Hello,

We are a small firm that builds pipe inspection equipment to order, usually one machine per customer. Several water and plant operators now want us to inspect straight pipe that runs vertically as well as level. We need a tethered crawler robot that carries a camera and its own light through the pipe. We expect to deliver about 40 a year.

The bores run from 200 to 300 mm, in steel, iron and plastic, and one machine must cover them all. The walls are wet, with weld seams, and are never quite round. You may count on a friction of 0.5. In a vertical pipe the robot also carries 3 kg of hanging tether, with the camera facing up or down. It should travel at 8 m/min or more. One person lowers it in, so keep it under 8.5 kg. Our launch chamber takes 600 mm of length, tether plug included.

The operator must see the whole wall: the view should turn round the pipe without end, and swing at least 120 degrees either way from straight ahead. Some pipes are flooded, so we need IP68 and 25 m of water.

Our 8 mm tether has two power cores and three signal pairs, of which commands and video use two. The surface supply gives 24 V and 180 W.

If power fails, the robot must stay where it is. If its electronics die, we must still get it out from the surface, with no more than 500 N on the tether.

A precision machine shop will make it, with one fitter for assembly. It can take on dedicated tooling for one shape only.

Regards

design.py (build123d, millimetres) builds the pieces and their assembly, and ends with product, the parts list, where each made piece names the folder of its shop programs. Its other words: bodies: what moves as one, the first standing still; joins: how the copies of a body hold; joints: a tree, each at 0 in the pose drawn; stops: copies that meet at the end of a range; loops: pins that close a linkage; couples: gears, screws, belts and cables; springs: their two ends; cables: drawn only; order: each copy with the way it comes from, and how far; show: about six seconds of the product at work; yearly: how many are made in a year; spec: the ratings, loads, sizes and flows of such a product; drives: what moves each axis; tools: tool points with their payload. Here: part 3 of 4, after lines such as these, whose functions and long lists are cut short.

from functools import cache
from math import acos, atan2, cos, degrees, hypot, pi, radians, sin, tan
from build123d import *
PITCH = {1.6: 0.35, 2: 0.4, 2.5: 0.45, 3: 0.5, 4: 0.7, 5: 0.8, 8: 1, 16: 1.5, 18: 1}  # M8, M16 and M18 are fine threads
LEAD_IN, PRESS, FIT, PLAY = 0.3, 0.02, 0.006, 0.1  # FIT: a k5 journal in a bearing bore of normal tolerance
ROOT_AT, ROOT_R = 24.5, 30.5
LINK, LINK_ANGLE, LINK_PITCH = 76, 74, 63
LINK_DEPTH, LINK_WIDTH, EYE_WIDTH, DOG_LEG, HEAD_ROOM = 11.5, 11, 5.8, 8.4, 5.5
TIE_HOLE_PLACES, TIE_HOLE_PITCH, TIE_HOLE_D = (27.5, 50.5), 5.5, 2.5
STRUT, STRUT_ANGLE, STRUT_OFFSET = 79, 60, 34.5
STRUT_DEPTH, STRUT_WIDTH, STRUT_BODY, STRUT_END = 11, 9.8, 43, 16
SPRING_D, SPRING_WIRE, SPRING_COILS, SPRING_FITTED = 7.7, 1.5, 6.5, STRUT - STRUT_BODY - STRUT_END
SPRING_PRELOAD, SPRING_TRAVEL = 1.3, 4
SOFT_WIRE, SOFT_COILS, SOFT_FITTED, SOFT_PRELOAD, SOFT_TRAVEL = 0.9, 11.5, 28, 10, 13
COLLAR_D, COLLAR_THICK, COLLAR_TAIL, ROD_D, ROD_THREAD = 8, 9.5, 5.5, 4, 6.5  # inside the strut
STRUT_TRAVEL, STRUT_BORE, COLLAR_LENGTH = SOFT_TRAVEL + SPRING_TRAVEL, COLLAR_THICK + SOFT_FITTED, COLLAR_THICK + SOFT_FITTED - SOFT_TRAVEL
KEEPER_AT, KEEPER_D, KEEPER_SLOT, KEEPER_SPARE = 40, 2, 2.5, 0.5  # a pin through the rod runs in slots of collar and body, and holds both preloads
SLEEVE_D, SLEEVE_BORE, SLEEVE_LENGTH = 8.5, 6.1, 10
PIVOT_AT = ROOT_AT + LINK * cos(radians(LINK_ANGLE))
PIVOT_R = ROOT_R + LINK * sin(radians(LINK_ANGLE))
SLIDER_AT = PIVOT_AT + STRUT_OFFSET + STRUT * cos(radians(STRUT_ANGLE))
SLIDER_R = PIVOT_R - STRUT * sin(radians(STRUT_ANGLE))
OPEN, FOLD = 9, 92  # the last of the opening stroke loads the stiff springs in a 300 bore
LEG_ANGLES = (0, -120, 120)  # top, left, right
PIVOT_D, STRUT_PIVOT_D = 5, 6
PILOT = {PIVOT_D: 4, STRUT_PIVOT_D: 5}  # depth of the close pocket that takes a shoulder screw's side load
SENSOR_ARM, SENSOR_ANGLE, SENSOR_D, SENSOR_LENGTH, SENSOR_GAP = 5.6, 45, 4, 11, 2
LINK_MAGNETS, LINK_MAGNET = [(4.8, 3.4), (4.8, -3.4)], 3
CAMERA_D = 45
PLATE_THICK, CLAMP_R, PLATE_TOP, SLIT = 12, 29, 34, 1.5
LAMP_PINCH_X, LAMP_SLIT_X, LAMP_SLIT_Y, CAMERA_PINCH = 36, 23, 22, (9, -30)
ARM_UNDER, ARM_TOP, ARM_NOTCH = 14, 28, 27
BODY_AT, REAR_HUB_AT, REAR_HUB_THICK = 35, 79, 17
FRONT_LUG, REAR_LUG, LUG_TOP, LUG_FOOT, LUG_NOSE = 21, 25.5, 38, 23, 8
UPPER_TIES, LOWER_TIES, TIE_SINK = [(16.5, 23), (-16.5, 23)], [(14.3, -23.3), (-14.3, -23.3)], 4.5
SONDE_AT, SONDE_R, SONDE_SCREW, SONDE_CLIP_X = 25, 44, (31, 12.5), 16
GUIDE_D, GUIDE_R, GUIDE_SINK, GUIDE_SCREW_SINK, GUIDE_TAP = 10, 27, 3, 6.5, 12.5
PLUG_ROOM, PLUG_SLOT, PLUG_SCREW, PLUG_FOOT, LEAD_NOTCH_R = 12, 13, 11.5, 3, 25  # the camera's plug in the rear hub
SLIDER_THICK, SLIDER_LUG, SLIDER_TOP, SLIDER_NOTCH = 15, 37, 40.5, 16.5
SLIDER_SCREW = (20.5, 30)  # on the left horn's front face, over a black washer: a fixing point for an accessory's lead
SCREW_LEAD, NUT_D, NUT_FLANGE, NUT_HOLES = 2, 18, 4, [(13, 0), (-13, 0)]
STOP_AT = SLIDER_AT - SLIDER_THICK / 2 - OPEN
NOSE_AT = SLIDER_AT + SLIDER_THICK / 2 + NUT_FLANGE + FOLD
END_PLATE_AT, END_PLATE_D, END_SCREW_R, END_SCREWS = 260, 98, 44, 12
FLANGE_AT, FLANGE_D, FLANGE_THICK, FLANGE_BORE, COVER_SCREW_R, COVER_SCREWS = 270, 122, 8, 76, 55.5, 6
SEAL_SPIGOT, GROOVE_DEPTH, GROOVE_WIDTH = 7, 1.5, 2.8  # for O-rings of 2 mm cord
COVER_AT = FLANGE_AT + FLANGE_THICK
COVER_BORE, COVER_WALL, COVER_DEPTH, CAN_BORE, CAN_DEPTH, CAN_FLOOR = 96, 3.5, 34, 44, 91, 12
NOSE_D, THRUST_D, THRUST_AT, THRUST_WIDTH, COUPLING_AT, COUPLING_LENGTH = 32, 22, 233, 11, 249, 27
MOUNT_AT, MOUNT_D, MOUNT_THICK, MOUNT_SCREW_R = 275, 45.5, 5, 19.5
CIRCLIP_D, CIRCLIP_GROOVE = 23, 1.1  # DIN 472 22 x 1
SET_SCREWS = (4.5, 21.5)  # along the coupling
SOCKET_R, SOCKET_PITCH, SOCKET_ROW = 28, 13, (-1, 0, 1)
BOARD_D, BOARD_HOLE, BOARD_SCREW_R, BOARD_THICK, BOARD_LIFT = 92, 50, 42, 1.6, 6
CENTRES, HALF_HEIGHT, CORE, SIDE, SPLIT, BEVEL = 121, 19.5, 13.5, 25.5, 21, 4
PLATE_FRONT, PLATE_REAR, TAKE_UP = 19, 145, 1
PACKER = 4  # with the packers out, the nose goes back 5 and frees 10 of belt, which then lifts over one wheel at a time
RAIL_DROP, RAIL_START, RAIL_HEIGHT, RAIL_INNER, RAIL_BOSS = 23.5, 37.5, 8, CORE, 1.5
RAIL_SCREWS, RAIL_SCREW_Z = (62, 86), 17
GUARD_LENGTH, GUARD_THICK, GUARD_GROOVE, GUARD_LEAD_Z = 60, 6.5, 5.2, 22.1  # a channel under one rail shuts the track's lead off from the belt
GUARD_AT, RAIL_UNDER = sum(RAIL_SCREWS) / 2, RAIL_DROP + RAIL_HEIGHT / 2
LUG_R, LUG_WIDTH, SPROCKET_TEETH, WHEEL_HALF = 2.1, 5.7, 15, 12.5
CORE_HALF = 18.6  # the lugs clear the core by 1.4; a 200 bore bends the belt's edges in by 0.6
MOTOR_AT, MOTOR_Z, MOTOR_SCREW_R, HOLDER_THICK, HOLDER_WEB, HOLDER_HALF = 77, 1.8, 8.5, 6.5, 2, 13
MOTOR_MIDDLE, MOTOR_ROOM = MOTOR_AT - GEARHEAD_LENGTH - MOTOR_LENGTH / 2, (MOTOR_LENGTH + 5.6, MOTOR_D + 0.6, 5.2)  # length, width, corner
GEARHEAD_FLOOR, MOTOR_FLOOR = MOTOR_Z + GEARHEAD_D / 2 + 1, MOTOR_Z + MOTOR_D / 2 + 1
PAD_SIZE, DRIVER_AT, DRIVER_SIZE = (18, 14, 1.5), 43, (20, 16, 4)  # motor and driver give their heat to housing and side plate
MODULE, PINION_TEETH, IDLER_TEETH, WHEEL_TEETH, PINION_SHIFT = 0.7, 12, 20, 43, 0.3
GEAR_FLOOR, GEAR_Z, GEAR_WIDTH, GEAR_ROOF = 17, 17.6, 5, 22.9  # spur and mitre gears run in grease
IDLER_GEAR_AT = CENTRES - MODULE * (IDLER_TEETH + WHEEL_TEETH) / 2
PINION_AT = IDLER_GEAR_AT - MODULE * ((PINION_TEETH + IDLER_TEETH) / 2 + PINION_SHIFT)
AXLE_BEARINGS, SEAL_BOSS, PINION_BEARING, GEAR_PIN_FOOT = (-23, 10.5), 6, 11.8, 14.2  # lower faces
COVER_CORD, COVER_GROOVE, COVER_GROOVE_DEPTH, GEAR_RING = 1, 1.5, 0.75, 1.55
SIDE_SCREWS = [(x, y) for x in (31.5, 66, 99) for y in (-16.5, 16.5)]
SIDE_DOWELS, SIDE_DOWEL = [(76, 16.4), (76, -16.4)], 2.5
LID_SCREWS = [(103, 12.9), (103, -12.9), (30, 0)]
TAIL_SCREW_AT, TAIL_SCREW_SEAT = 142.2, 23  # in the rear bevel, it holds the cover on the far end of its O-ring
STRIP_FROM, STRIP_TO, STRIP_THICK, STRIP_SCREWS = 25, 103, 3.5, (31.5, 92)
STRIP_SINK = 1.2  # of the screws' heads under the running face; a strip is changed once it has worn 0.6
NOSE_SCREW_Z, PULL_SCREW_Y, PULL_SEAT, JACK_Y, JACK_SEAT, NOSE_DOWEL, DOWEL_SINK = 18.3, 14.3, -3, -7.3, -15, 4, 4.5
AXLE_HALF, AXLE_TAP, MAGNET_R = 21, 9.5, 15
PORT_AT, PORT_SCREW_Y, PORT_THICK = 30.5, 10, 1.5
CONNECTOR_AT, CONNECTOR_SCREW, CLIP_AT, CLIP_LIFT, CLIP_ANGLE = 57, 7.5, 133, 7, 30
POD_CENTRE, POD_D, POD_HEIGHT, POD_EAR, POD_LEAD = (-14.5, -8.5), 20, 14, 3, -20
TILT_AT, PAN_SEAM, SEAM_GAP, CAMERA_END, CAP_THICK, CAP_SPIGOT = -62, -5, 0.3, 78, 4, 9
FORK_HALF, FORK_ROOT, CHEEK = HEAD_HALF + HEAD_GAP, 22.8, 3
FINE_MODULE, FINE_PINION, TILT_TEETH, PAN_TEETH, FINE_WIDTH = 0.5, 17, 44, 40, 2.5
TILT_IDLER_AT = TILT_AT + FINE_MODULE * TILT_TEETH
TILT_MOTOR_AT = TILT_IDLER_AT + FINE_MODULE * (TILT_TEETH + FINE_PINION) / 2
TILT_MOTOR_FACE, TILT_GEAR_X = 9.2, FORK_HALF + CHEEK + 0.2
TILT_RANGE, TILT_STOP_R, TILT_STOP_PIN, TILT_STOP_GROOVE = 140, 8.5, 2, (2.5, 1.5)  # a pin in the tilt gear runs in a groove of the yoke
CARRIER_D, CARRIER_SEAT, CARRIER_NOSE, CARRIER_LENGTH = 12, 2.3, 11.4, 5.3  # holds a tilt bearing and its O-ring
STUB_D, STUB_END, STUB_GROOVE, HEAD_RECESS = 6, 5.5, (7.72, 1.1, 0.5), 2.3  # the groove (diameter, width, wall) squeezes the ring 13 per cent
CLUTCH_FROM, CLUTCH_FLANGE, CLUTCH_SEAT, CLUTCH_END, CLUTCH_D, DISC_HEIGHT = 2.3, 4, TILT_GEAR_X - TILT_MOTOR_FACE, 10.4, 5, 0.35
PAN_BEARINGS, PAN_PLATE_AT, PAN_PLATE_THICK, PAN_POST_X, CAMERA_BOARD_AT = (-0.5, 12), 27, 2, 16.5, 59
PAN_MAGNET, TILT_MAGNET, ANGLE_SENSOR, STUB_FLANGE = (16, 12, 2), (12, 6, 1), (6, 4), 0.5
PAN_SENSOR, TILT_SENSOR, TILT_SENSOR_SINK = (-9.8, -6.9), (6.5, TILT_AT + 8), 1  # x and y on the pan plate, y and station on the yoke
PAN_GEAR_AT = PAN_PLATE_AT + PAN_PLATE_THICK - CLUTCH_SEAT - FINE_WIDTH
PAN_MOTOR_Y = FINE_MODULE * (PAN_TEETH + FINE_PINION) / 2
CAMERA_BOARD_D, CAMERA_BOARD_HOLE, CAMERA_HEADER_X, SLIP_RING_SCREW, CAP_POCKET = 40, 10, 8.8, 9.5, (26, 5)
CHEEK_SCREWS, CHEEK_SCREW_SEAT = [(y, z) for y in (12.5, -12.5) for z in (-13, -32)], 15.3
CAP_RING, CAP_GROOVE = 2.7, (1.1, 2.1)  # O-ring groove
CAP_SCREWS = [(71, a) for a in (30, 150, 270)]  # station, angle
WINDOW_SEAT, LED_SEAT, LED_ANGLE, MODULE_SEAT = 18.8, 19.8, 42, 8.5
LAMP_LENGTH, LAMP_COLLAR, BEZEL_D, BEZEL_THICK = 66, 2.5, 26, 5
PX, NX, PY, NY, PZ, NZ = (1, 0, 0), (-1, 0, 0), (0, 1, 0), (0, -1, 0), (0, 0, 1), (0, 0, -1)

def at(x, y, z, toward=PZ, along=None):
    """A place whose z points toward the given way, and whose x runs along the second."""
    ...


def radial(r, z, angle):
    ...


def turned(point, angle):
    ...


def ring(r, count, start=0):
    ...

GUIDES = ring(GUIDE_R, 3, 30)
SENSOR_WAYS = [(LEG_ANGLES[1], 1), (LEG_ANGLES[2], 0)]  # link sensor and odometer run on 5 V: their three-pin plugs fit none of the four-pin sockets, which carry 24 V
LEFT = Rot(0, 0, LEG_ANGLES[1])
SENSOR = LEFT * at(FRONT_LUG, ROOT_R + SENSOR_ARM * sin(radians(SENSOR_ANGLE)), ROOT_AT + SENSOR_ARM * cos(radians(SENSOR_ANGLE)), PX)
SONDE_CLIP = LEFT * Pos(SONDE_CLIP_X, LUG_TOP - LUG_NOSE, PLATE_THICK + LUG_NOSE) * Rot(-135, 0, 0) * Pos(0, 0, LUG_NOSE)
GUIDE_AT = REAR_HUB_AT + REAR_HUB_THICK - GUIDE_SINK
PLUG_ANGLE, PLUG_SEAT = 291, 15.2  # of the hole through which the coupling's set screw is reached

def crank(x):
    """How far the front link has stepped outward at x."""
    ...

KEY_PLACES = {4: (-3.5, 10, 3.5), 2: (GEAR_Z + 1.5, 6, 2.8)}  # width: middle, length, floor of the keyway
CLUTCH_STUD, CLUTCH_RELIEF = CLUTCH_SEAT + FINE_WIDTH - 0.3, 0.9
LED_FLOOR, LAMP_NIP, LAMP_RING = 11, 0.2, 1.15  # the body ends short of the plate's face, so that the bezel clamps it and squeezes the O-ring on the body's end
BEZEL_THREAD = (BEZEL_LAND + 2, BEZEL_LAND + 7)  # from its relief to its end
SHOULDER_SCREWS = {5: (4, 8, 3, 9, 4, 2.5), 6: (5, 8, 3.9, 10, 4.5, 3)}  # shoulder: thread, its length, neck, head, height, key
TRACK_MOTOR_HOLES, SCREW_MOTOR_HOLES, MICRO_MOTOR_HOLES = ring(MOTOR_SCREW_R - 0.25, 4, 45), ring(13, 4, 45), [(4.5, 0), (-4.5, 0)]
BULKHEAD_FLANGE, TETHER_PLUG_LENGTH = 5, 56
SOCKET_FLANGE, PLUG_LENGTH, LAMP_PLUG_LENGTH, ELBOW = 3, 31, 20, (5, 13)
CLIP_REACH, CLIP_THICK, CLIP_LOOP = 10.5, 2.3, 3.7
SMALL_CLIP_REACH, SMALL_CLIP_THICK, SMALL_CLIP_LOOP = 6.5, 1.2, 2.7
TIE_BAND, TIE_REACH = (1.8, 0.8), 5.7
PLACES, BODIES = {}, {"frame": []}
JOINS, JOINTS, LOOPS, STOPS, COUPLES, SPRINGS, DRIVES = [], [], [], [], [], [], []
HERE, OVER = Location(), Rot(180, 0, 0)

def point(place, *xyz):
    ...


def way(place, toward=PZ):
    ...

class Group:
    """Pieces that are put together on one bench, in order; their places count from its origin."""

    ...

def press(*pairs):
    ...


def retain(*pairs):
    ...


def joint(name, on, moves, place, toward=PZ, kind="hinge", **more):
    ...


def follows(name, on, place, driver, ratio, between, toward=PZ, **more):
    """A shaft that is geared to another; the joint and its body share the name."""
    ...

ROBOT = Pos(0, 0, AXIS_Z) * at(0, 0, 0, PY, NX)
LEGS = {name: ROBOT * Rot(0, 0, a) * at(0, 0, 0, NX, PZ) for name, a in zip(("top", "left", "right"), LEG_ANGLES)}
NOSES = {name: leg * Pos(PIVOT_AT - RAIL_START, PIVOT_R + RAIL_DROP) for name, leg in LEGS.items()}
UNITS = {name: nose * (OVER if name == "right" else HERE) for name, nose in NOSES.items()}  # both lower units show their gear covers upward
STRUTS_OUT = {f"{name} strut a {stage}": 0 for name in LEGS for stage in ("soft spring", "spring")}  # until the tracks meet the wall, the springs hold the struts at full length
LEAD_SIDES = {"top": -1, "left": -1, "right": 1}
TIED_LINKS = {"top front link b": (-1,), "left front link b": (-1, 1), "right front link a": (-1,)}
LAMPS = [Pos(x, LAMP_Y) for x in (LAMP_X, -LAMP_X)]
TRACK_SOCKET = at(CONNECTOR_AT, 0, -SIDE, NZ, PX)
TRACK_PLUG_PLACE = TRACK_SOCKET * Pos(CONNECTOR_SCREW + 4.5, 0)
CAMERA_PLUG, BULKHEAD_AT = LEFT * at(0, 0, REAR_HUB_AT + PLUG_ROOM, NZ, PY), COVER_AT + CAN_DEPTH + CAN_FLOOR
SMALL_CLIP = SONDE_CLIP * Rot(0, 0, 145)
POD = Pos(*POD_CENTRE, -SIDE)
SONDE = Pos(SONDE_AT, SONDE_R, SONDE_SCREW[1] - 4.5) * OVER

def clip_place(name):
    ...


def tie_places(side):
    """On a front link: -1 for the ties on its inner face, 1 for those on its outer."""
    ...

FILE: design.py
def build_frame(robot):
    hub = robot.fit("Rear hub", Pos(0, 0, REAR_HUB_AT))
    robot.fit("Bush 6x8x6", Pos(0, 0, STOP_AT - 6), press=hub)
    robot.fit_all("Guide rod", [Pos(x, y, GUIDE_AT) for x, y in GUIDES])
    robot.fit_all("Cap screw M4x16", [at(x, y, REAR_HUB_AT + GUIDE_SCREW_SINK, NZ) for x, y in GUIDES])

    carriage, front = Group("slider", ROBOT, "slider"), SLIDER_AT - SLIDER_THICK / 2
    slider = carriage.fit("Slider", Pos(0, 0, front))
    carriage.fit_all("Bush 10x12x15", [Pos(x, y, front) for x, y in GUIDES], press=slider)
    nut, screw_ = carriage.put("Lead nut", Pos(0, 0, front)), carriage.put("Lead screw", Rot(0, 0, PLUG_ANGLE), "lead screw")
    carriage.step([nut, screw_])
    carriage.fit_all("Countersunk screw M3x12", [Pos(x, y, front + SLIDER_THICK + NUT_FLANGE) for x, y in NUT_HOLES])
    fixing = LEFT * at(*SLIDER_SCREW, front, NZ)
    carriage.fit("Nylon washer", fixing)
    carriage.fit("Cap screw M4x16", fixing * Pos(0, 0, 1))
    robot.take(carriage, PZ, 170)

    housing = Group("rear housing", ROBOT, "frame")
    plate = housing.fit("End plate", Pos(0, 0, END_PLATE_AT))
    thrust = housing.fit_bearing("30/8", Pos(0, 0, THRUST_AT), NZ, plate, "lead screw")
    housing.fit("Circlip", Pos(0, 0, THRUST_AT - CIRCLIP_GROOVE), NZ)
    housing.fit("Shaft seal 12x22x7", Pos(0, 0, NOSE_AT + 0.3), NZ, press=plate)
    housing.step([housing.put("O-ring 73x2", Pos(0, 0, FLANGE_AT + SEAL_SPIGOT / 2 - 0.3))])
    housing.fit("Rear flange", Pos(0, 0, FLANGE_AT))
    housing.fit_all("Cap screw M4x16", [at(x, y, END_PLATE_AT, NZ) for x, y in ring(END_SCREW_R, END_SCREWS)])
    for piece, sensor in (("Socket", False), ("Sensor socket", True)):
        housing.fit_all(piece, [at(*turned((k * SOCKET_PITCH, SOCKET_R), a), END_PLATE_AT, NZ) for a in LEG_ANGLES for k in SOCKET_ROW if ((a, k) in SENSOR_WAYS) == sensor])
    robot.take(housing, PZ, 70)
    press((thrust, screw_))
    robot.fit_all("Bonded seal M4", [Pos(x, y, FLANGE_AT + SEAL_SPIGOT) for x, y in GUIDES])
    robot.fit_all("Cap screw M4x25", [Pos(x, y, FLANGE_AT + SEAL_SPIGOT + 1) for x, y in GUIDES])
    robot.fit("Lock nut", Pos(0, 0, THRUST_AT + THRUST_WIDTH), travel=50, body="lead screw")

    drive = Group("screw drive", ROBOT, "frame")
    drive.fit("Motor mount", Pos(0, 0, MOUNT_AT))
    motor = drive.fit_motor("Screw motor", at(0, 0, MOUNT_AT + MOUNT_THICK, NZ), "lead screw", -PLUG_ANGLE)
    drive.fit_all("Countersunk screw M3x10", [at(x, y, MOUNT_AT, NZ) for x, y in SCREW_MOTOR_HOLES])
    drive.fit("Coupling", Pos(0, 0, COUPLING_AT) * Rot(0, 0, PLUG_ANGLE), NZ, body="lead screw")
    drive.fit("Set screw M4x5", radial(7.5, COUPLING_AT + SET_SCREWS[1], PLUG_ANGLE), body="lead screw")
    robot.take(drive)
    robot.fit_all("Cap screw M3x12", [Pos(x, y, MOUNT_AT + MOUNT_THICK) for x, y in ring(MOUNT_SCREW_R, 4)], travel=90)
    robot.fit("Set screw M4x5", radial(7.5, COUPLING_AT + SET_SCREWS[0], PLUG_ANGLE), travel=60, body="lead screw")
    bung = radial(PLUG_SEAT, COUPLING_AT + SET_SCREWS[0], PLUG_ANGLE)
    robot.step([robot.put("Sealing screw M5x6", bung)], path=[way(ROBOT * bung, move) for move in ((0, 0, 7), (-12, 0, 0), (0, 0, 50))])

    posts = [Pos(x, y, COVER_AT + SEAL_SPIGOT) for x, y in ring(BOARD_SCREW_R, 4, 45)]
    robot.fit_all("Standoff M3x6", posts)
    robot.fit("Main board", Pos(0, 0, COVER_AT + SEAL_SPIGOT + BOARD_LIFT), travel=80)
    robot.fit_all("Cap screw M3x5", [post * Pos(0, 0, BOARD_LIFT + BOARD_THICK) for post in posts])
    robot.fit("O-ring 93x2", Pos(0, 0, COVER_AT + SEAL_SPIGOT / 2), travel=80)
    cover = Group("rear cover", ROBOT, "frame")
    cover.fit("Rear cover", Pos(0, 0, COVER_AT))
    cover.fit("Tether socket", Pos(0, 0, BULKHEAD_AT))
    robot.take(cover, PZ, 90)
    robot.fit_all("Cap screw M4x16", [at(x, y, FLANGE_AT, NZ) for x, y in ring(COVER_SCREW_R, COVER_SCREWS)])
    robot.fit("Tether plug", Pos(0, 0, BULKHEAD_AT + BULKHEAD_FLANGE))
    for a in LEG_ANGLES:
        plugs = [robot.put("Sensor plug" if (a, k) in SENSOR_WAYS else "Plug", Rot(0, 0, a) * at(k * SOCKET_PITCH, SOCKET_R, END_PLATE_AT - SOCKET_FLANGE, NZ)) for k in SOCKET_ROW]
        robot.step(plugs, path=[way(ROBOT, (0, 0, -8)), way(ROBOT * Rot(0, 0, a), (0, 60, 0))])

    robot.fit("Elbow plug", CAMERA_PLUG)
    robot.fit("Cap screw M3x8", CAMERA_PLUG * Pos(-PLUG_SCREW, 0, PLUG_FOOT))
    robot.fit("Body", Pos(0, 0, BODY_AT), NZ)
    front_hub = robot.fit("Front hub", Pos(0, 0, PLATE_THICK), NZ)
    robot.fit("Link sensor", SENSOR * Pos(0, 0, -SENSOR_LENGTH - SENSOR_GAP), glue=front_hub)
    robot.fit_all("Cap screw M4x75", [at(x, y, PLATE_THICK + TIE_SINK, NZ) for x, y in LOWER_TIES], travel=90)
    lamp_plate = robot.fit("Lamp plate", HERE, NZ)
    robot.fit_all("Cap screw M4x90", [at(x, y, 0, NZ) for x, y in UPPER_TIES], travel=100)

    sonde = Group("sonde", LEGS["left"], "frame")
    sonde.fit("Sonde block", Pos(SONDE_AT, LUG_TOP, SONDE_SCREW[1]))
    sonde.fit("Sonde", SONDE)
    robot.take(sonde, way(LEFT, PY))
    robot.fit("Cap screw M3x14", LEFT * at(-SONDE_SCREW[1], LUG_TOP + 9, SONDE_SCREW[0], PY))
    robot.fit("Small clip", SMALL_CLIP)
    robot.fit("Cap screw M3x6", SONDE_CLIP * Pos(0, 0, SMALL_CLIP_THICK))

    joint("expand", "frame", "slider", ROBOT * Pos(0, 0, SLIDER_AT), kind="slide", range=[-OPEN, FOLD], after=STRUTS_OUT, lifted=True)  # in use it opens inside the pipe, whose wall then carries it
    follows("lead screw", "frame", ROBOT * Pos(0, 0, THRUST_AT), "expand", -360 / SCREW_LEAD, (screw_, nut), unit=True)
    STOPS.extend([{"joint": "expand", "at": -OPEN, "between": [nut, hub]}, {"joint": "expand", "at": FOLD, "between": [nut, plate]}])
    DRIVES.append({"joint": "expand", "by": list(motor), "rated": 1000, "peak": 1150, "speed": 2})
    return lamp_plate

def build_track(name):
    """One self-contained track unit, with its rails."""
    origin, track = UNITS[name], f"{name} track"
    sprocket_, gear_, pinion_, motor_, idler_ = (f"{name} {shaft}" for shaft in ("sprocket", "idler gear", "pinion", "motor", "idler"))
    half_tooth = 180 / PINION_TEETH
    unit, axle_place, pinion_place = Group(track, origin, track), Pos(CENTRES, 0), Pos(PINION_AT, 0) * Rot(0, 0, half_tooth)
    housing = unit.fit("Track housing")
    rings = [unit.fit_bearing("688", axle_place * Pos(0, 0, AXLE_BEARINGS[1]), NZ, housing, sprocket_)]
    unit.fit("Shaft seal 10x16x4", axle_place * Pos(0, 0, SEAL_BOSS), NZ, press=housing)
    pinion_rings = [unit.fit_bearing("685", pinion_place * Pos(0, 0, PINION_BEARING), PZ, housing, pinion_)]
    unit.fit("Dowel 4x10", Pos(IDLER_GEAR_AT, 0, GEAR_PIN_FOOT), glue=housing)
    unit.fit_all("Dowel 2.5x8", [Pos(x, y, -CORE - 4) for x, y in SIDE_DOWELS], NZ, press=housing)

    unit.fit("Gap pad", Pos(MOTOR_MIDDLE, 0, MOTOR_FLOOR), NZ, glue=housing)
    drive, face = Group(f"{name} gearmotor", origin, track), at(MOTOR_AT, 0, MOTOR_Z, PX)
    drive.fit("Motor holder", Pos(MOTOR_AT, 0, MOTOR_Z))
    motor = drive.fit_motor("Track motor", face, motor_, -half_tooth)
    drive.fit_all("Countersunk screw M2x6", [face * Pos(x, y, HOLDER_WEB - PLAY / 2) for x, y in TRACK_MOTOR_HOLES])
    mitre_pinion = drive.fit("Mitre pinion", face * Rot(0, 0, -half_tooth) * Pos(0, 0, PINION_AT - MOTOR_AT) * OVER, NZ, body=motor_, glue=motor[1])
    unit.take(drive, NZ)
    pinion = unit.fit("Pinion shaft", pinion_place, travel=50, body=pinion_)
    mitre_wheel = unit.fit("Mitre wheel", pinion_place * Pos(0, 0, MOTOR_Z) * OVER, body=pinion_, glue=pinion)

    wheel = Group(sprocket_, origin * axle_place, sprocket_)
    axle = wheel.fit("Drive axle")
    wheel.fit("Key 4x4x10", at(KEY_PLACES[4][2], 0, KEY_PLACES[4][0], PX, PZ))
    sprocket = wheel.fit("Sprocket", press=axle)
    unit.take(wheel, NZ)

    cover = Group(f"{name} side plate", origin, track)
    side = cover.fit("Side plate")
    rings.append(cover.fit_bearing("688", axle_place * Pos(0, 0, AXLE_BEARINGS[0]), PZ, side, sprocket_))
    cover.fit("Shaft seal 10x16x4", axle_place * Pos(0, 0, -CORE) * OVER, NZ, press=side)
    pinion_rings.append(cover.fit_bearing("684", pinion_place * Pos(0, 0, -CORE - 4), PZ, side, pinion_))
    cover.fit("Motor driver", Pos(DRIVER_AT, 0, -CORE), glue=side)
    cover.fit("Motor O-ring", Pos(0, 0, -CORE - COVER_GROOVE_DEPTH / 2))
    unit.take(cover, NZ)
    unit.fit_all("Cap screw M2.5x16", [at(x, y, BEVEL - SIDE, NZ) for x, y in SIDE_SCREWS])
    press((rings[0], axle), (pinion_rings[0], pinion))
    retain((rings[1], axle), (pinion_rings[1], pinion))  # the side plate goes on by hand

    key = unit.put("Key 2x2x6", axle_place * at(KEY_PLACES[2][2], 0, KEY_PLACES[2][0], PX, PZ), sprocket_)
    unit.step([key], path=[way(origin, (1.4, 0, 0)), way(origin, (0, 0, 20))])
    drive_gear = unit.fit("Drive gear", axle_place * Pos(0, 0, GEAR_Z), body=sprocket_, glue=axle)
    gear = Group(gear_, origin * Pos(IDLER_GEAR_AT, 0, GEAR_Z - 0.5), gear_)
    idler_gear = gear.fit("Idler gear")
    gear.fit("Bush 4x5.5x4", Pos(0, 0, 0.75), press=idler_gear)
    unit.take(gear)
    unit.fit("Gear O-ring", Pos(0, 0, SPLIT - COVER_GROOVE_DEPTH / 2))
    unit.fit("Gear cover")
    unit.fit_all("Countersunk screw M2.5x8", [Pos(x, y, SIDE) for x, y in LID_SCREWS])
    unit.fit("Cap screw M2x6", Pos(TAIL_SCREW_AT, 0, TAIL_SCREW_SEAT))
    for y in (1, -1):
        edge = at(0, y * CORE_HALF, 0, (0, y, 0))
        unit.fit("Slide strip", edge)
        unit.fit_all("Countersunk screw M2.5x6", [edge * Pos(x, 0, STRIP_THICK - STRIP_SINK) for x in STRIP_SCREWS])

    nose, upright = Group(f"{name} nose", origin, idler_), origin.inverse() * NOSES[name]
    idler = nose.fit("Idler wheel")
    if name == "left":
        nose.fit_all("Magnet", [Pos(x, y, 0.1 - WHEEL_HALF) for x, y in ring(MAGNET_R, 4, 45)], NZ, glue=idler)
    first = nose.fit_bearing("S688", Pos(0, 0, -WHEEL_HALF), NZ, idler, track)
    spindle = nose.fit("Idler axle", body=track, glue=first)
    JOINS.append([nose.fit_bearing("S688", Pos(0, 0, WHEEL_HALF - 5), PZ, idler, track), spindle, "glue"])
    nose.fit("Right nose block", upright, PZ, body=track)
    nose.fit("Left nose block", upright, NZ, body=track)
    if name == "left":
        pod = Group("odometer", origin * POD, track)
        pod.fit("Hall sensor", Pos(0, 0, -POD_HEIGHT + 2), glue=pod.fit("Odometer pod"))
        nose.take(pod, NZ)
        nose.fit("Button screw M4x16", at(0, 0, -SIDE - POD_EAR, NZ), body=track)
    else:
        nose.fit("Button screw M4x12", at(0, 0, -SIDE, NZ), body=track)
    for z, plate in ((1, housing), (-1, side)):
        unit.fit("Dowel 4x14", at(PLATE_FRONT + DOWEL_SINK, 0, z * (NOSE_SCREW_Z - 1), NX), press=plate)
    unit.take(nose, NX)
    carcass, belt = unit.put("Belt carcass", HERE), unit.put("Belt", HERE)
    for copy in (carcass, belt):
        unit.step([copy], in_place="wound")  # both are one endless moulding, lifted onto the wheels while the nose is right back
    JOINS.append([belt, carcass, "overmould"])
    for hand in (HERE, OVER):
        unit.fit("Packer", hand * at(PLATE_FRONT - PACKER, 0, 0, PX), PY)
    unit.fit_all("Cap screw M3x30", [upright * at(JACK_SEAT, JACK_Y, z, NX) for z in (NOSE_SCREW_Z, -NOSE_SCREW_Z)], travel=50)
    unit.fit_all("Cap screw M3x30", [at(PULL_SEAT, y, z, NX) for y in (PULL_SCREW_Y, -PULL_SCREW_Y) for z in (NOSE_SCREW_Z, -NOSE_SCREW_Z)], travel=60)

    for hand in (HERE, OVER):
        unit.fit("Rail", upright * Pos(RAIL_START, -RAIL_DROP) * hand * Pos(0, 0, RAIL_INNER))
    lead_side = LEAD_SIDES[name]
    unit.fit("Lead guard", upright * at(GUARD_AT, -RAIL_UNDER, lead_side * RAIL_SCREW_Z, PY, (-lead_side, 0, 0)), NZ)
    for piece, z, under in (("Cap screw M3x20", lead_side, RAIL_UNDER + GUARD_THICK), ("Cap screw M3x14", -lead_side, RAIL_UNDER)):
        unit.fit_all(piece, [upright * at(x, -under, z * RAIL_SCREW_Z, NY) for x in RAIL_SCREWS])
    unit.fit_all("O-ring 8x1", [at(x, 0, COVER_GROOVE_DEPTH / 2 - SIDE, NZ) for x in (PORT_AT, CONNECTOR_AT)])
    port = at(PORT_AT, 0, -SIDE, NZ)
    unit.fit("Port cover", port)
    unit.fit_all("Button screw M3x6", [port * Pos(0, y, PORT_THICK) for y in (PORT_SCREW_Y, -PORT_SCREW_Y)])
    socket = unit.fit("Track socket", TRACK_SOCKET)
    unit.fit_all("Cap screw M3x8", [TRACK_SOCKET * Pos(x, 0, 3.5) for x in (CONNECTOR_SCREW, -CONNECTOR_SCREW)])
    unit.fit("Track plug", TRACK_PLUG_PLACE, PX, 70, press=socket)  # it holds by its rubber sleeves on the pins, and pulls off by hand
    clip = upright * clip_place(name)
    unit.fit("Clip spacer", clip * Pos(0, 0, -CLIP_LIFT))
    unit.fit("Clip", clip)
    unit.fit("Cap screw M4x16", clip * Pos(0, 0, CLIP_THICK))

    joint(sprocket_, track, sprocket_, origin * axle_place)
    follows(gear_, track, gear.origin, sprocket_, -WHEEL_TEETH / IDLER_TEETH, (idler_gear, drive_gear))
    follows(pinion_, track, origin * pinion_place, gear_, -IDLER_TEETH / PINION_TEETH, (pinion, idler_gear))
    follows(motor_, track, origin * face, pinion_, -1, (mitre_pinion, mitre_wheel))
    joint(idler_, track, idler_, origin)
    COUPLES.append({"follows": idler_, "drive": sprocket_, "between": [idler, sprocket], "belt": belt})
    DRIVES.append({"joint": sprocket_, "by": list(motor), "rated": 1.8, "peak": 2.6, "speed": 375, "brake": True})
    return unit


def build_strut(name, twin, eye, track):
    """A sprung strut, built about its upper eye; its twin stands on the track's other side."""
    strut, foot, floating = Group(name, eye, name), Pos(STRUT, 0) * Rot(0, 0, 180), f"{name} collar"
    body = strut.fit("Strut body")
    strut.fit("Bush 6x8x6", Pos(0, 0, -3), press=body)
    plunger, face = Group(f"{name} rod", eye * foot, f"{name} rod"), at(STRUT_END, 0, 0, PX)
    soft = strut.fit("Soft spring", foot * face * Pos(0, 0, SPRING_FITTED + COLLAR_THICK), NZ, body=floating)
    rod = plunger.fit("Strut rod", face)
    end = plunger.fit("Strut end", HERE, NX)
    spring = plunger.fit("Strut spring", face, travel=50, body=floating)
    collar = plunger.fit("Spring collar", face * Pos(0, 0, SPRING_FITTED), body=floating)
    plunger.fit("Bush 5x7x5", Pos(0, 0, -2.5), press=end)
    strut.take(plunger, PX)
    keeper = strut.fit("Dowel 2x10", Pos(KEEPER_AT, 0, -5), body=plunger.body, press=rod)
    joint(f"{name} foot", "slider", plunger.body, plunger.origin)
    joint(f"{name} spring", plunger.body, floating, eye, PX, "slide", range=[0, SPRING_TRAVEL], after={"expand": 0, f"{name} soft spring": SOFT_TRAVEL, f"{twin} soft spring": SOFT_TRAVEL})
    joint(f"{name} soft spring", floating, name, eye, PX, "slide", range=[0, SOFT_TRAVEL], after={"expand": 0, f"{name} spring": 0, f"{twin} spring": 0})
    for stage, stop, pair in (("soft spring", 0, [keeper, body]), ("soft spring", SOFT_TRAVEL, [collar, body]), ("spring", 0, [collar, keeper]), ("spring", SPRING_TRAVEL, [rod, body])):
        STOPS.append({"joint": f"{name} {stage}", "at": stop, "between": pair})
    LOOPS.append({"between": [name, track], "at": point(eye), "axis": way(eye)})
    along = lambda z: point(plunger.origin * face, 0, 0, z)
    SPRINGS.append({"copy": spring, "from": [plunger.body, along(0)], "to": [floating, along(SPRING_FITTED)]})
    SPRINGS.append({"copy": soft, "from": [floating, along(SPRING_FITTED + COLLAR_THICK)], "to": [name, along(SPRING_FITTED + STRUT_BORE)]})
    return strut


def build_leg(robot, name):
    leg, track = Group(name, LEGS[name], "frame"), f"{name} track"
    leg.steps = robot.steps
    hands, sink = {"a": HERE, "b": OVER}, PILOT[PIVOT_D]
    root, tip = Pos(ROOT_AT, ROOT_R) * Rot(0, 0, LINK_ANGLE), Pos(PIVOT_AT, PIVOT_R)
    for side, hand in hands.items():
        rear = Pos(LINK_PITCH, 0) * root * Pos(0, 0, REAR_LUG + PLAY if hand is HERE else -REAR_LUG - PLAY - EYE_WIDTH)
        for kind, place, step in (("front", root * hand * Pos(0, 0, FRONT_LUG + PLAY), DOG_LEG), ("rear", rear, 0)):
            link = Group(f"{name} {kind} link {side}", leg.origin * place, f"{name} {kind} link {side}")
            bar = link.fit(f"{kind.title()} link")
            link.fit_all("Bush 5x7x5", [Pos(0, 0, 0.4), Pos(LINK, 0, step + 0.4)], press=bar)
            if link.name == "left front link b":
                link.fit_all("Link magnet", [Pos(x, y, 0.2) for x, y in LINK_MAGNETS], NZ, glue=bar)
            for tie in [link.put("Cable tie", where) for face in TIED_LINKS.get(link.name, ()) for where in tie_places(face)]:
                link.step([tie], in_place="tied")
                JOINS.append([tie, bar, "tie"])
            leg.take(link, way(hand))
            joint(link.name, "frame", link.body, link.origin)
            eye = link.origin * Pos(LINK, 0, step)
            if (kind, side) == ("front", "a"):
                joint(f"{name} pivot", link.body, track, eye)
            else:
                LOOPS.append({"between": [link.body, track], "at": point(eye), "axis": way(eye)})
        leg.fit_all("Shoulder screw 5x10", [Pos(x, 0) * root * hand * Pos(0, 0, lug - sink) for x, lug in ((0, FRONT_LUG), (LINK_PITCH, REAR_LUG))])
    leg.take(build_track(name), PY, 80)
    for (side, hand), other in zip(hands.items(), "ba"):
        leg.step([leg.put("Link spacer", tip * hand * Pos(0, 0, SIDE), track)], NX, 70)
        leg.fit("Shoulder screw 5x14", tip * hand * Pos(0, 0, SIDE - sink), body=track)
        leg.fit("Shoulder screw 5x10", tip * Pos(LINK_PITCH, 0) * hand * Pos(0, 0, SIDE - sink), body=track)
        boss = tip * Pos(STRUT_OFFSET, 0) * hand * Pos(0, 0, SIDE + RAIL_BOSS)
        leg.fit("Strut sleeve", boss, body=track)
        leg.take(build_strut(f"{name} strut {side}", f"{name} strut {other}", leg.origin * boss * Pos(0, 0, SLEEVE_LENGTH + 5) * hand * Rot(0, 0, -STRUT_ANGLE), track), way(hand))
        leg.fit("Shoulder screw 6x25", boss * Pos(0, 0, -PILOT[STRUT_PIVOT_D]), body=track)
        leg.fit("Shoulder screw 5x14", Pos(SLIDER_AT, SLIDER_R) * hand * Pos(0, 0, SLIDER_LUG - sink), body="slider")


def fit_clutch(group, face, shaft, body):
    """The pinion on a camera motor. The nut is set until it slips at 0.11 N m, between the motor's rated and stall torques."""
    clutch = Group(f"{body} clutch", group.origin * face, body)
    hub = clutch.fit("Clutch hub")
    pinion, z = clutch.fit("Camera pinion", Pos(0, 0, CLUTCH_SEAT)), CLUTCH_SEAT + FINE_WIDTH
    for piece, height in (("Clutch washer", 0.5), ("Disc spring", DISC_HEIGHT), ("Clutch nut", 0)):
        clutch.fit(piece, Pos(0, 0, z))
        z += height
    group.take(clutch, way(face), 30)
    JOINS.append([hub, shaft, "glue"])  # the flat drives it
    return pinion


def build_camera():
    head, tilt = Group("head", ROBOT * at(0, 0, TILT_AT, PX, NZ), "head"), at(0, 0, TILT_AT, PX)
    ball = head.fit("Camera head")
    head.fit("Camera module", radial(MODULE_SEAT, 0, 0), glue=ball)
    head.fit("Camera window", radial(WINDOW_SEAT, 0, 0), glue=ball)
    for a in (LED_ANGLE, -LED_ANGLE):
        head.fit("Camera LED", radial(LED_SEAT - 4.5, 0, a), glue=ball)
        head.fit("LED window", radial(LED_SEAT, 0, a), glue=ball)

    fork, wall = Group("fork", ROBOT, "fork"), FORK_HALF + CHEEK
    yoke = fork.fit("Camera yoke")
    fork.take(head, NZ)
    rings = []
    for name, hand in (("gear side", HERE), ("wire side", OVER)):  # retaining compound seals the carriers in the yoke, and the stubs in the head
        cartridge = Group(name, ROBOT * tilt * hand * Pos(0, 0, wall), "fork")
        carrier = cartridge.fit("Seal carrier", glue=yoke)
        cartridge.fit("O-ring 6x1", Pos(0, 0, STUB_GROOVE[2] + STUB_GROOVE[1] / 2 - CARRIER_LENGTH))
        rings.append(cartridge.fit_bearing("MR106", Pos(0, 0, -CHEEK), PZ, carrier, "head"))
        fork.take(cartridge, way(tilt * hand), 30)
    gear = Group("tilt gear", ROBOT, "head")
    tilt_gear = gear.fit("Tilt gear", tilt * Pos(0, 0, wall) * Rot(0, 0, 90), press=ball)
    stop_pin = gear.fit("Dowel 2x4", tilt * Pos(0, -TILT_STOP_R, TILT_GEAR_X + FINE_WIDTH - 3.8), press=tilt_gear)
    fork.take(gear, PX, 40)  # a shim between the head and the far cheek takes the force that presses each stub in
    hollow_stub = fork.fit("Hollow stub", tilt * OVER * Pos(0, 0, wall), body="head", press=ball)
    retain((rings[0], tilt_gear), (rings[1], hollow_stub))
    fork.fit("Tilt magnet", tilt * OVER * Pos(0, 0, wall + STUB_FLANGE), body="head", glue=hollow_stub)
    fork.fit("Angle sensor", at(TILT_SENSOR_SINK - wall, *TILT_SENSOR, NX), glue=yoke)
    tilt_motor = fork.fit_motor("Micro motor", at(TILT_MOTOR_FACE, 0, TILT_MOTOR_AT, PX), "tilt motor", -90)
    fork.fit_all("Cap screw M1.6x4", [at(TILT_MOTOR_FACE + PAN_PLATE_THICK, y, TILT_MOTOR_AT, PX) for y, _ in MICRO_MOTOR_HOLES])
    tilt_pinion = fit_clutch(fork, at(TILT_MOTOR_FACE, 0, TILT_MOTOR_AT, PX, NZ), tilt_motor[1], "tilt motor")
    fork.fit("Dowel 3x6", at(FORK_HALF + 0.5, 0, TILT_IDLER_AT, PX), press=yoke)
    idler_place = at(TILT_GEAR_X, 0, TILT_IDLER_AT, PX) * Rot(0, 0, 180 / TILT_TEETH)
    tilt_idler = fork.fit("Tilt idler", idler_place, body="tilt idler")

    camera = Group("camera", ROBOT, "frame")
    barrel = camera.fit("Camera tube")
    front_ring = camera.fit_bearing("6803", Pos(0, 0, PAN_BEARINGS[0]), NZ, barrel, "fork", 70)
    camera.fit("Shaft seal 20x28x4", Pos(0, 0, PAN_SEAM), NZ, press=barrel)
    camera.take(fork, NZ)  # a sleeve anvil backs the front inner ring, through the empty rear seat
    rear_ring = camera.fit_bearing("6803", Pos(0, 0, PAN_BEARINGS[1]), PZ, barrel, "fork", 70)  # the yoke stands on its cheeks; the drift bears on both rings and stops on the journal's end
    press((front_ring, yoke), (rear_ring, yoke))
    pan_gear = camera.fit("Pan gear", Pos(0, 0, PAN_GEAR_AT), travel=70, body="fork", press=yoke)
    camera.fit("Pan magnet", Pos(0, 0, PAN_GEAR_AT + FINE_WIDTH), travel=70, body="fork", glue=yoke)
    posts = [Pos(x, 0) for x in (PAN_POST_X, -PAN_POST_X)]
    camera.fit_all("Standoff M2.5x10", [post * Pos(0, 0, PAN_BEARINGS[1] + 5) for post in posts], travel=70)

    drive, back = Group("pan drive", ROBOT, "frame"), PAN_PLATE_AT + PAN_PLATE_THICK
    pan_plate = drive.fit("Pan plate", Pos(0, 0, PAN_PLATE_AT))
    drive.fit("Angle sensor", at(*PAN_SENSOR, back, NZ), NZ, glue=pan_plate)
    pan_motor = drive.fit_motor("Micro motor", at(0, PAN_MOTOR_Y, back, NZ), "pan motor", -90)
    drive.fit_all("Cap screw M1.6x4", [at(x, PAN_MOTOR_Y, PAN_PLATE_AT, NZ) for x, _ in MICRO_MOTOR_HOLES])
    pan_pinion = fit_clutch(drive, at(0, PAN_MOTOR_Y, back, NZ, PY), pan_motor[1], "pan motor")
    drive.step([drive.put("Slip ring", Pos(0, 0, back)), rotor := drive.put("Slip ring rotor", Pos(0, 0, back), "fork")])
    drive.fit_all("Cap screw M2x4", [Pos(x, 0, back + 2) for x in (SLIP_RING_SCREW, -SLIP_RING_SCREW)])
    camera.take(drive, PZ, 70)
    JOINS.append([rotor, yoke, "glue"])  # a dab of silicone, which lets go for service
    for hand in (HERE, Rot(0, 0, 180)):  # the covers go on once the slip ring's wires are joined to tilt motor and head
        camera.fit("Cheek O-ring", hand * at(FORK_HALF + CHEEK / 2, 0, 0, PX), body="fork")
        camera.fit("Cheek cover", hand, PX, body="fork")
        camera.fit_all("Sealing screw M2x6", [hand * at(CHEEK_SCREW_SEAT, y, z, PX) for y, z in CHEEK_SCREWS], body="fork")
    camera.fit_all("Standoff M2.5x30", [post * Pos(0, 0, back) for post in posts], travel=60)
    camera.fit("Camera board", Pos(0, 0, CAMERA_BOARD_AT))
    camera.fit_all("Cap screw M2.5x6", [post * Pos(0, 0, CAMERA_BOARD_AT + BOARD_THICK) for post in posts])

    cap = Group("camera cap", ROBOT, "frame")
    cap.fit("Camera cap")
    cap.fit("O-ring 38x1.5", Pos(0, 0, CAMERA_END - CAP_THICK - CAP_SPIGOT + CAP_RING), NZ)
    cap.fit("Camera socket", Pos(0, 0, CAMERA_END))
    camera.take(cap)
    for z, a in CAP_SCREWS:
        camera.fit("Countersunk screw M2x6", radial(CAMERA_D / 2, z, a))

    joint("pan", "frame", "fork", ROBOT * Pos(0, 0, PAN_BEARINGS[0]))
    follows("pan motor", "frame", ROBOT * Pos(0, PAN_MOTOR_Y, PAN_GEAR_AT), "pan", -PAN_TEETH / FINE_PINION, (pan_pinion, pan_gear))
    joint("tilt", "fork", "head", ROBOT * tilt, range=[-TILT_RANGE, TILT_RANGE])
    STOPS.extend({"joint": "tilt", "at": end, "between": [stop_pin, yoke]} for end in (-TILT_RANGE, TILT_RANGE))
    follows("tilt idler", "fork", ROBOT * idler_place, "tilt", -1, (tilt_idler, tilt_gear))
    follows("tilt motor", "fork", ROBOT * at(TILT_GEAR_X, 0, TILT_MOTOR_AT, PX), "tilt idler", -TILT_TEETH / FINE_PINION, (tilt_pinion, tilt_idler))
    DRIVES.extend([{"joint": "pan", "by": list(pan_motor), "rated": 0.17, "peak": 0.24, "speed": 26}, {"joint": "tilt", "by": list(tilt_motor), "rated": 0.17, "peak": 0.25, "speed": 12}])
    return camera


def build_lamp(name, place):
    lamp = Group(name, ROBOT * place, "frame")
    body = lamp.fit("Lamp body")
    lamp.fit("Socket", Pos(0, 0, LAMP_LENGTH))
    lamp.fit("Lamp LED", at(0, 0, LED_FLOOR, NZ), glue=body)
    bezel = Group(f"{name} bezel", lamp.origin, "frame")
    bezel.fit("Lamp window", Pos(0, 0, 0.2 - BEZEL_THICK), NZ, glue=bezel.fit("Lamp bezel"))
    bezel.fit("O-ring 18x1.5", Pos(0, 0, LAMP_RING / 2))
    return lamp, bezel, body


robot = Group("robot", ROBOT, "frame")
lamp_plate = build_frame(robot)
for name in LEGS:
    build_leg(robot, name)
robot.take(build_camera(), NZ, 110)
robot.fit("Cap screw M3x20", at(-CAMERA_PINCH[0], CAMERA_PINCH[1], PLATE_THICK / 2, NX), travel=25)
JOINS.append(["Camera tube-1", lamp_plate, "clamp"])
for name, place in zip(("left lamp", "right lamp"), LAMPS):
    lamp, bezel, lamp_body = build_lamp(name, place)
    robot.take(lamp, PZ, 16)
    robot.take(bezel, NZ)
    robot.fit("Lamp plug", place * Pos(0, 0, LAMP_LENGTH + SOCKET_FLANGE), travel=10)
    JOINS.append([lamp_body, lamp_plate, "clamp"])
robot.fit_all("Cap screw M3x16", [at(x, ARM_UNDER, PLATE_THICK / 2, NY) for x in (LAMP_PINCH_X, -LAMP_PINCH_X)], travel=20)


# ================================================================ pieces

BLUE, BLACK, SILVER, STEEL = "#0d5cb6 anodised aluminium", "#17181a anodised aluminium", "aluminium", "stainless steel"
ALUMINIUM, STAINLESS, BRASS, GEAR_STEEL = "aluminium 6061-T6", "stainless steel 303", "brass C360", "alloy steel 42CrMo4"
MADE = {
    (ALUMINIUM, BLUE): "Lamp plate, Front hub, Body, Rear hub, Slider, End plate, Rear flange, Rear cover, Sonde block, Front link, Rear link, Strut body, Strut end, Odometer pod",
    (ALUMINIUM, BLACK): "Track housing, Gear cover, Side plate, Right nose block, Left nose block, Packer, Lead guard, Idler wheel, Lamp body, Lamp bezel",
    ("aluminium 7075-T6", BLACK): "Rail",
    (ALUMINIUM, SILVER): "Motor mount, Motor holder, Camera tube, Camera cap, Cheek cover, Camera yoke, Camera head, Seal carrier, Pan plate",
    (STAINLESS, "blackened steel"): "Guide rod, Sprocket",
    (STAINLESS, STEEL): "Coupling, Strut rod, Idler axle, Hollow stub, Tilt gear, Clutch hub",
    ("stainless steel 420", STEEL): "Drive axle",
    ("stainless steel 304", STEEL): "Port cover, Strut spring, Soft spring",
    (BRASS, "brass"): "Strut sleeve, Link spacer, Spring collar, Tilt idler, Camera pinion, Pan gear",
    (GEAR_STEEL, "steel"): "Pinion shaft, Idler gear, Drive gear",
    ("acetal (POM)", "black plastic"): "Slide strip",
    ("rubber NR", "black rubber"): "Belt",
    ("FR4", "green plastic"): "Main board, Camera board",
}
PIECES = {name: {"folder": name.lower().replace(" ", "_"), "material": material, "finish": finish} for (material, finish), names in MADE.items() for name in names.split(", ")}


def thread(male, d, start, end, x=0, y=0):
    return {"male": male, "d": d, "pitch": PITCH[d], "from": [x, y, start], "to": [x, y, end]}


def bought(name, sold_as, material, finish, grams, *threads, **more):
    PIECES[name] = {"bought": sold_as, "material": material, "finish": finish, "grams": grams, **({"threads": list(threads)} if threads else {}), **more}


STANDARDS = {"Cap screw": "ISO4762", "Button screw": "ISO7380", "Countersunk screw": "ISO10642", "Set screw": "ISO4026", "Dowel": "ISO2338", "O-ring": "ORING"}
for name in PLACES:
    kind, _, size = name.rpartition(" ")
    if kind in STANDARDS:
        PIECES[name] = {"bought": f"{STANDARDS[kind]} {size}", **({} if kind == "O-ring" else {"finish": STEEL})}
for half in ("inner ring", "outer ring"):
    PIECES.update({f"Bearing {size} {half}": {"bought": f"BEARING {size}"} for size in (684, 685, 688, 6803)})
    bought(f"Bearing MR106 {half}", "miniature ball bearing MR106ZZ, 6 x 10 x 3", "steel", "steel", 0.4)
    bought(f"Bearing S688 {half}", "sealed stainless ball bearing S688-2RS, 8 x 16 x 5", STEEL, STEEL, 1.9)
    bought(f"Bearing 30/8 {half}", "double-row angular contact ball bearing 30/8-2RS, 8 x 22 x 11", "steel", "steel", 9)
for d, outer, length, grams in ((4, 5.5, 4, 0.3), (5, 7, 5, 0.7), (6, 8, 6, 1), (10, 12, 15, 3.8)):
    bought(f"Bush {d}x{outer}x{length}", f"wrapped composite bush {d} x {outer} x {length}, stainless back", STEEL, STEEL, grams)
for d, outer, width, grams in ((10, 16, 4, 1.5), (12, 22, 7, 4), (20, 28, 4, 2.5)):
    bought(f"Shaft seal {d}x{outer}x{width}", f"rotary shaft seal {d} x {outer} x {width}, nbr, stainless spring, for pressure to 5 bar", "rubber NBR", "black rubber", grams)
for d, length, grams in ((5, 10, 4), (5, 14, 4.6), (6, 25, 9.1)):
    size, reach = SHOULDER_SCREWS[d][:2]
    bought(f"Shoulder screw {d}x{length}", f"shoulder screw {d} x {length}, M{size} x {reach}, hardened stainless 17-4PH", STEEL, STEEL, grams, thread(True, size, -2, -reach))
for d, length, grams in ((2, 6, 0.25), (5, 6, 2.4)):  # drawn without the O-ring in the head's groove
    bought(f"Sealing screw M{d}x{length}", f"self-sealing socket cap screw M{d} x {length}, O-ring under the head, stainless A4", STEEL, STEEL, grams, thread(True, d, 0, -length))
for d, length, across, grams in ((3, 6, 5.5, 1.41), (2.5, 10, 5, 1.8), (2.5, 30, 5, 5.5)):
    bought(f"Standoff M{d}x{length}", f"male-female hexagon standoff M{d} x {length} + 6, {across} across flats, brass", "brass", "brass", grams, thread(True, d, -1.5 * PITCH[d], -6), thread(False, d, length, max(length - 7, 1.5)))
for width, length, grams in ((2, 6, 0.2), (4, 10, 1.15)):
    bought(f"Key {width}x{width}x{length}", f"parallel key DIN6885 A {width} x {width} x {length}, stainless A4", STEEL, STEEL, grams)
for name, sold_as, grams, shaft_grams, d, depth, holes in (
    ("Track motor", "flat brushless gear motor 30 x 19, 17 mN m, on a 22 mm planetary gearhead 44:1, with Hall sensors, thermistor and spring-applied 6 mN m brake, 24 V, 225 rpm, 0.57 N m at 1 A, 0.85 N m peak", 125, 1.1, 2, 5, TRACK_MOTOR_HOLES),
    ("Screw motor", "planetary gear motor 32 mm with encoder, 24 V, 60 rpm, 1.2 N m, 1.8 N m peak, 1 A", 250, 4.5, 3, 7.5, SCREW_MOTOR_HOLES),
    ("Micro motor", "12 mm micro gear motor with closed gearbox and 3 mm D shaft 5.5 long, 6 V, 15 rpm, 0.08 N m, 0.18 N m stall, 0.4 A", 10, 0.6, 1.6, 2.5, MICRO_MOTOR_HOLES),
):
    bought(name, sold_as, "steel", "steel", grams, *[thread(False, d, 0, -depth, x, y) for x, y in holes])
    bought(f"{name} shaft", sold_as, "steel", "steel", shaft_grams)
LEAD_SCREW_SET, SLIP_RING = "lead screw Tr10 x 2 with machined ends and flanged bronze nut", "capsule slip ring 12.4 mm, 12 ways, 2 A"
bought("Lead screw", LEAD_SCREW_SET, STEEL, STEEL, 80, thread(True, 8, THRUST_AT + THRUST_WIDTH - 0.5, COUPLING_AT - 0.3))
bought("Lead nut", LEAD_SCREW_SET, "bronze", "bronze", 42)
bought("Mitre pinion", "mitre gear, module 0.8, 18 teeth, 4 mm D bore, hardened steel", "steel", "blackened steel", 2.5)
bought("Mitre wheel", "mitre gear, module 0.8, 18 teeth, 5 mm D bore, hardened steel", "steel", "blackened steel", 3.5)
bought("Slip ring", SLIP_RING, "plastic", "black plastic", 7)
bought("Slip ring rotor", SLIP_RING, "plastic", "black plastic", 2)
bought("Tether socket", "underwater bulkhead connector M16 x 1.5 on an O-ring, 8 ways, 300 V, 10 A, stainless", STEEL, STEEL, 42, thread(True, 16, 0, -CAN_FLOOR), thread(True, 18, BULKHEAD_FLANGE, BULKHEAD_FLANGE + 10))
bought("Tether plug", "underwater cable plug, 8 ways, 300 V, 10 A, with stainless locking sleeve, 2 kN termination for aramid braid and bend restrictor", STEEL, "blackened steel", 55, thread(False, 18, 0, 10.5))
bought("Socket", "sealed circular connector M8, 4 pins, panel, front mount on an O-ring, IP68, 30 V, 3 A", "brass", "nickel", 6, thread(True, 8, 0, -8), thread(True, 8, SOCKET_FLANGE, SOCKET_FLANGE + 5))
bought("Plug", "sealed moulded cable plug M8, 4 pins, straight, 30 V, 3 A", "plastic", "black plastic", 6, thread(False, 8, 0, 5.2))
bought("Sensor socket", "sealed circular connector M8, 3 pins, panel, front mount on an O-ring, IP68, 60 V, 3 A", "brass", "nickel", 6, thread(True, 8, 0, -8), thread(True, 8, SOCKET_FLANGE, SOCKET_FLANGE + 5))
bought("Sensor plug", "sealed moulded cable plug M8, 3 pins, straight, 60 V, 3 A", "plastic", "black plastic", 6, thread(False, 8, 0, 5.2))
bought("Lamp plug", "sealed moulded cable plug M8, 4 pins, short, 30 V, 3 A", "plastic", "black plastic", 5, thread(False, 8, 0, 5.2))
bought("Camera socket", "wet-mate coaxial bulkhead connector M8 on an O-ring, 4 rings, 30 V, 3 A", "brass", "nickel", 6, thread(True, 8, 0, -8))
bought("Elbow plug", "wet-mate coaxial cable plug, 4 rings, angled, with foot, 30 V, 3 A", "plastic", "black plastic", 4)
bought("Track socket", "low-profile wet-mate bulkhead connector, 4 pins, 300 V, 5 A", "plastic", "black plastic", 9)
bought("Track plug", "low-profile wet-mate cable plug, 4 pins, 300 V, 5 A", "rubber", "black rubber", 6)
bought("Belt carcass", "endless woven polyester flat belt 24 x 1.8, 381 inside", "fabric", "black fabric", 16)
bought("Circlip", "bore circlip DIN 472 22 x 1, groove 23 x 1.1", "spring steel", "blackened steel", 1, flexible=True)
bought("Clip", "nylon P-clip 5 mm, 10 wide, M4, natural", "nylon", "white plastic", 0.6)
bought("Small clip", "nylon P-clip 4 mm, 6 wide, M3, black", "nylon", "black plastic", 0.2)
bought("Cable tie", "miniature cable tie 1.8 x 71, nylon, black", "nylon", "black plastic", 0.1, flexible=True)
bought("Disc spring", "disc spring 6 x 3.2 x 0.3, 0.45 high, 119 N", "spring steel", "blackened steel", 0.05)
bought("Gap pad", "self-adhesive silicone thermal gap pad 18 x 14 x 1.5, 3 W/m K", "silicone", "grey rubber", 1.1)
bought("Motor driver", "potted brushless motor driver module 20 x 16 x 4 with RS-485 and brake output, 24 V, 3 A", "plastic", "black plastic", 3)
bought("Link sensor", "potted two-axis Hall angle sensor 4 x 11, 5 V, analogue, with lead", "plastic", "black plastic", 0.5)
bought("Clip spacer", "nylon round spacer M4 x 7, plain, outside 8", "nylon", "white plastic", 0.3)
bought("Nylon washer", "large nylon washer M4, 4.3 x 12 x 1, black", "nylon", "black plastic", 0.1)
bought("Bonded seal M4", "bonded seal M4, 4.5 x 7 x 1, nitrile", "steel", "zinc steel", 0.2)
bought("Gear O-ring", "O-ring 48 x 1, nitrile", "rubber NBR", "black rubber", 0.1)
bought("Cheek O-ring", "O-ring 55 x 1, nitrile", "rubber NBR", "black rubber", 0.2)
bought("Motor O-ring", "O-ring 57 x 1, nitrile", "rubber NBR", "black rubber", 0.2)

bought("Sonde", "potted locating sonde, 512 Hz, 24 V, 0.3 W, M5 stud", "aluminium", BLUE, 7, thread(True, 5, 0, -8))
bought("Hall sensor", "potted Hall switch module 15.8 x 12, 2 mT, 5 V, with lead", "plastic", "black plastic", 4)
bought("Angle sensor", "potted absolute magnetic angle sensor 6 x 4 for side mounting, 360 degrees, 5 V, analogue, with lead", "plastic", "black plastic", 0.3)
for name, size, grams in (("Pan magnet", PAN_MAGNET, 1.3), ("Tilt magnet", TILT_MAGNET, 0.6)):
    bought(name, "ring magnet {} x {} x {}, magnetised across, neodymium".format(*size), "neodymium", "nickel", grams)
bought("Camera module", "colour camera module 12 mm, 1/4 inch CMOS, 3.6 mm lens, PAL, 5 V 0.5 W", "plastic", "black plastic", 5)
bought("Camera LED", "white LED module 7 mm, three chips, 5 V 0.3 W", "plastic", "white plastic", 0.3)
bought("Lamp LED", "white LED lamp module with collimator on a 16 mm star board, 24 V 3 W", "plastic", "white plastic", 3)
for name, d, grams in (("Camera window", 15, 1.4), ("LED window", 9, 0.5), ("Lamp window", 16, 1.6)):
    bought(name, f"sapphire window {d} x 2", "glass", "clear", grams)
PIECES.update({"Lock nut": {"bought": "ISO4035 M8x1"}, "Magnet": {"bought": "MAGNET 5x3"}, "Link magnet": {"bought": "MAGNET 3x3"}, "Clutch nut": {"bought": "ISO4035 M3"}, "Clutch washer": {"bought": "ISO7089 M3"}})
PIECES["Lamp body"]["threads"], PIECES["Lamp bezel"]["threads"] = [thread(False, 18, LAMP_RING, BEZEL_THREAD[1] + 0.5)], [thread(True, 18, *BEZEL_THREAD)]
PIECES["Clutch hub"]["threads"], PIECES["Rear cover"]["threads"] = [thread(True, 3, CLUTCH_STUD + CLUTCH_RELIEF, CLUTCH_END)], [thread(False, 16, CAN_DEPTH, CAN_DEPTH + CAN_FLOOR)]
PIECES["Strut rod"]["threads"] = [thread(True, 4, -1.5, -ROD_THREAD)]
PIECES["Strut end"]["threads"] = [{"male": False, "d": 4, "pitch": PITCH[4], "from": [STRUT_END, 0, 0], "to": [STRUT_END - ROD_THREAD - 1.5, 0, 0]}]

# ================================================================ cables
# Rails   24 V motor rail: surface controller (which makes up the tether's drop), its latching stop button, tether power cores (1.5 mm2), tether plug, J1, F1 8 A slow.
#         3.8 A at the rated load, 6.3 A for moments. 24 V for lamps, camera and sonde: resettable fuse F2, 1.1 A.
#         The stop button cuts both, and with them every drive. The screw locks itself and the tracks' brakes close by their springs, so the robot
#         stays where it is: they hold 0.95 N m at each sprocket, 123 N in all before any friction, against 103 N of robot and tether.
#         Rescue: 24 V from the surface, limited to 0.8 A, on a pair of the tether's own, J2, diode D2. It pulls in relay K1, which takes the screw motor off
#         its bridge and folds the legs, without controller, regulator or fuses. Diode D4 and capacitor C22 hold K1 in while the starting motor pulls the pair down.
#         If that pair is cut too, a pull on the tether slips the brakes: 390 N at most, in a 300 bore, where the leaning links wedge each track to 360 N.
#         5 V logic: regulator U6 on the main board, 0.1 A. 5 V camera: regulator U1 on the camera board, 1 A, from 24 V in the camera lead.
# Drives  top, left and right track motors: resettable fuses F3 to F5 (2 A, 30 V), M8 sockets, 5 mm track leads (24 V and RS-485), side plugs, a driver in each side plate.
#         It reads the motor's Hall sensors and thermistor, limits it to 1.4 A and lifts its brake, all by one flat lead. Each unit loses 13 W at the rated load.
#         Screw motor: H-bridge U4, K1's resting contacts, two wires and the encoder's lead in the rear cover. The encoder gives the slider's place and the link sensor the bore;
#         from the two the controller works out the springs' stroke, and keeps 106 N on each track, with what the track's pull takes off it added.
#         It zeroes the encoder by the link sensor while the legs are free, and sets U4's current limit (1 A at most) to suit the bore.
#         Pan motor: H-bridge U2 on the camera board, two wires. Tilt motor: H-bridge U4 beside it, through the slip ring.
#         Their angle sensors: analogue inputs of U3 on that board, pan by its own lead at J4, tilt through the slip ring. Accelerometer U2 on the main board gives the robot's roll.
# Others  lamps: switch Q1 on the main board, 4.5 mm leads. Sonde: switch Q2, 4 mm lead. Odometer and link sensor: controller inputs, 4 and 2.5 mm leads, three-pin sockets.
#         Camera module and its LEDs: camera board, slip ring, hollow stub. Its video and the commands share the camera lead's signal cores;
#         line driver U1 on the main board sends the video up a balanced pair of the tether.
#         Commands come by the tether's RS-485 pair; when they cease, each track's driver stops and lets its brake close.

CABLES = []


def cable(d, *stretches, finish="black rubber"):
    """Each stretch is a body, a frame and points in it; three more numbers after a point give the cable's direction there."""
    stops = [(body, Vector(point(frame, *p[:3])), p[3:] and Vector(way(frame, p[3:]))) for body, frame, *points in stretches for p in points]
    through = []
    for k, (body, here, heading) in enumerate(stops):
        before, after = here - stops[max(k - 1, 0)][1], stops[min(k + 1, len(stops) - 1)][1] - here
        heading = heading or (before * (after.length / before.length) + after * (before.length / after.length) if before.length and after.length else before + after)
        through.append([body, [round(v, 2) for v in here], [round(v, 3) for v in heading.normalized()]])
    CABLES.append({"d": d, "finish": finish, "through": through})


def to_socket(name, across, notch):
    """From the rear hub's notch, through the slider's, to a plug on the end plate."""
    end = END_PLATE_AT - SOCKET_FLANGE - PLUG_LENGTH
    return "frame", LEGS[name], (REAR_HUB_AT + REAR_HUB_THICK, 31, notch, *PX), (170, 29, (notch + across) / 2), (end, SOCKET_R, across, *PX)


def tied(name, hand, side):
    """Through the two loose ties on the inner (-1) or outer face of a front link, toward its root."""
    link = LEGS[name] * Pos(ROOT_AT, ROOT_R) * Rot(0, 0, LINK_ANGLE)
    across = lambda x: FRONT_LUG + PLAY + crank(x) + (LINK_WIDTH + side * TIE_HOLE_PITCH) / 2 + side * TIE_REACH
    return f"{name} front link {'a' if hand > 0 else 'b'}", link, *[(x, 0, hand * across(x), -1, 0, -hand * lean) for x, lean in zip(TIE_HOLE_PLACES[::-1], (0.1, 0.25))]
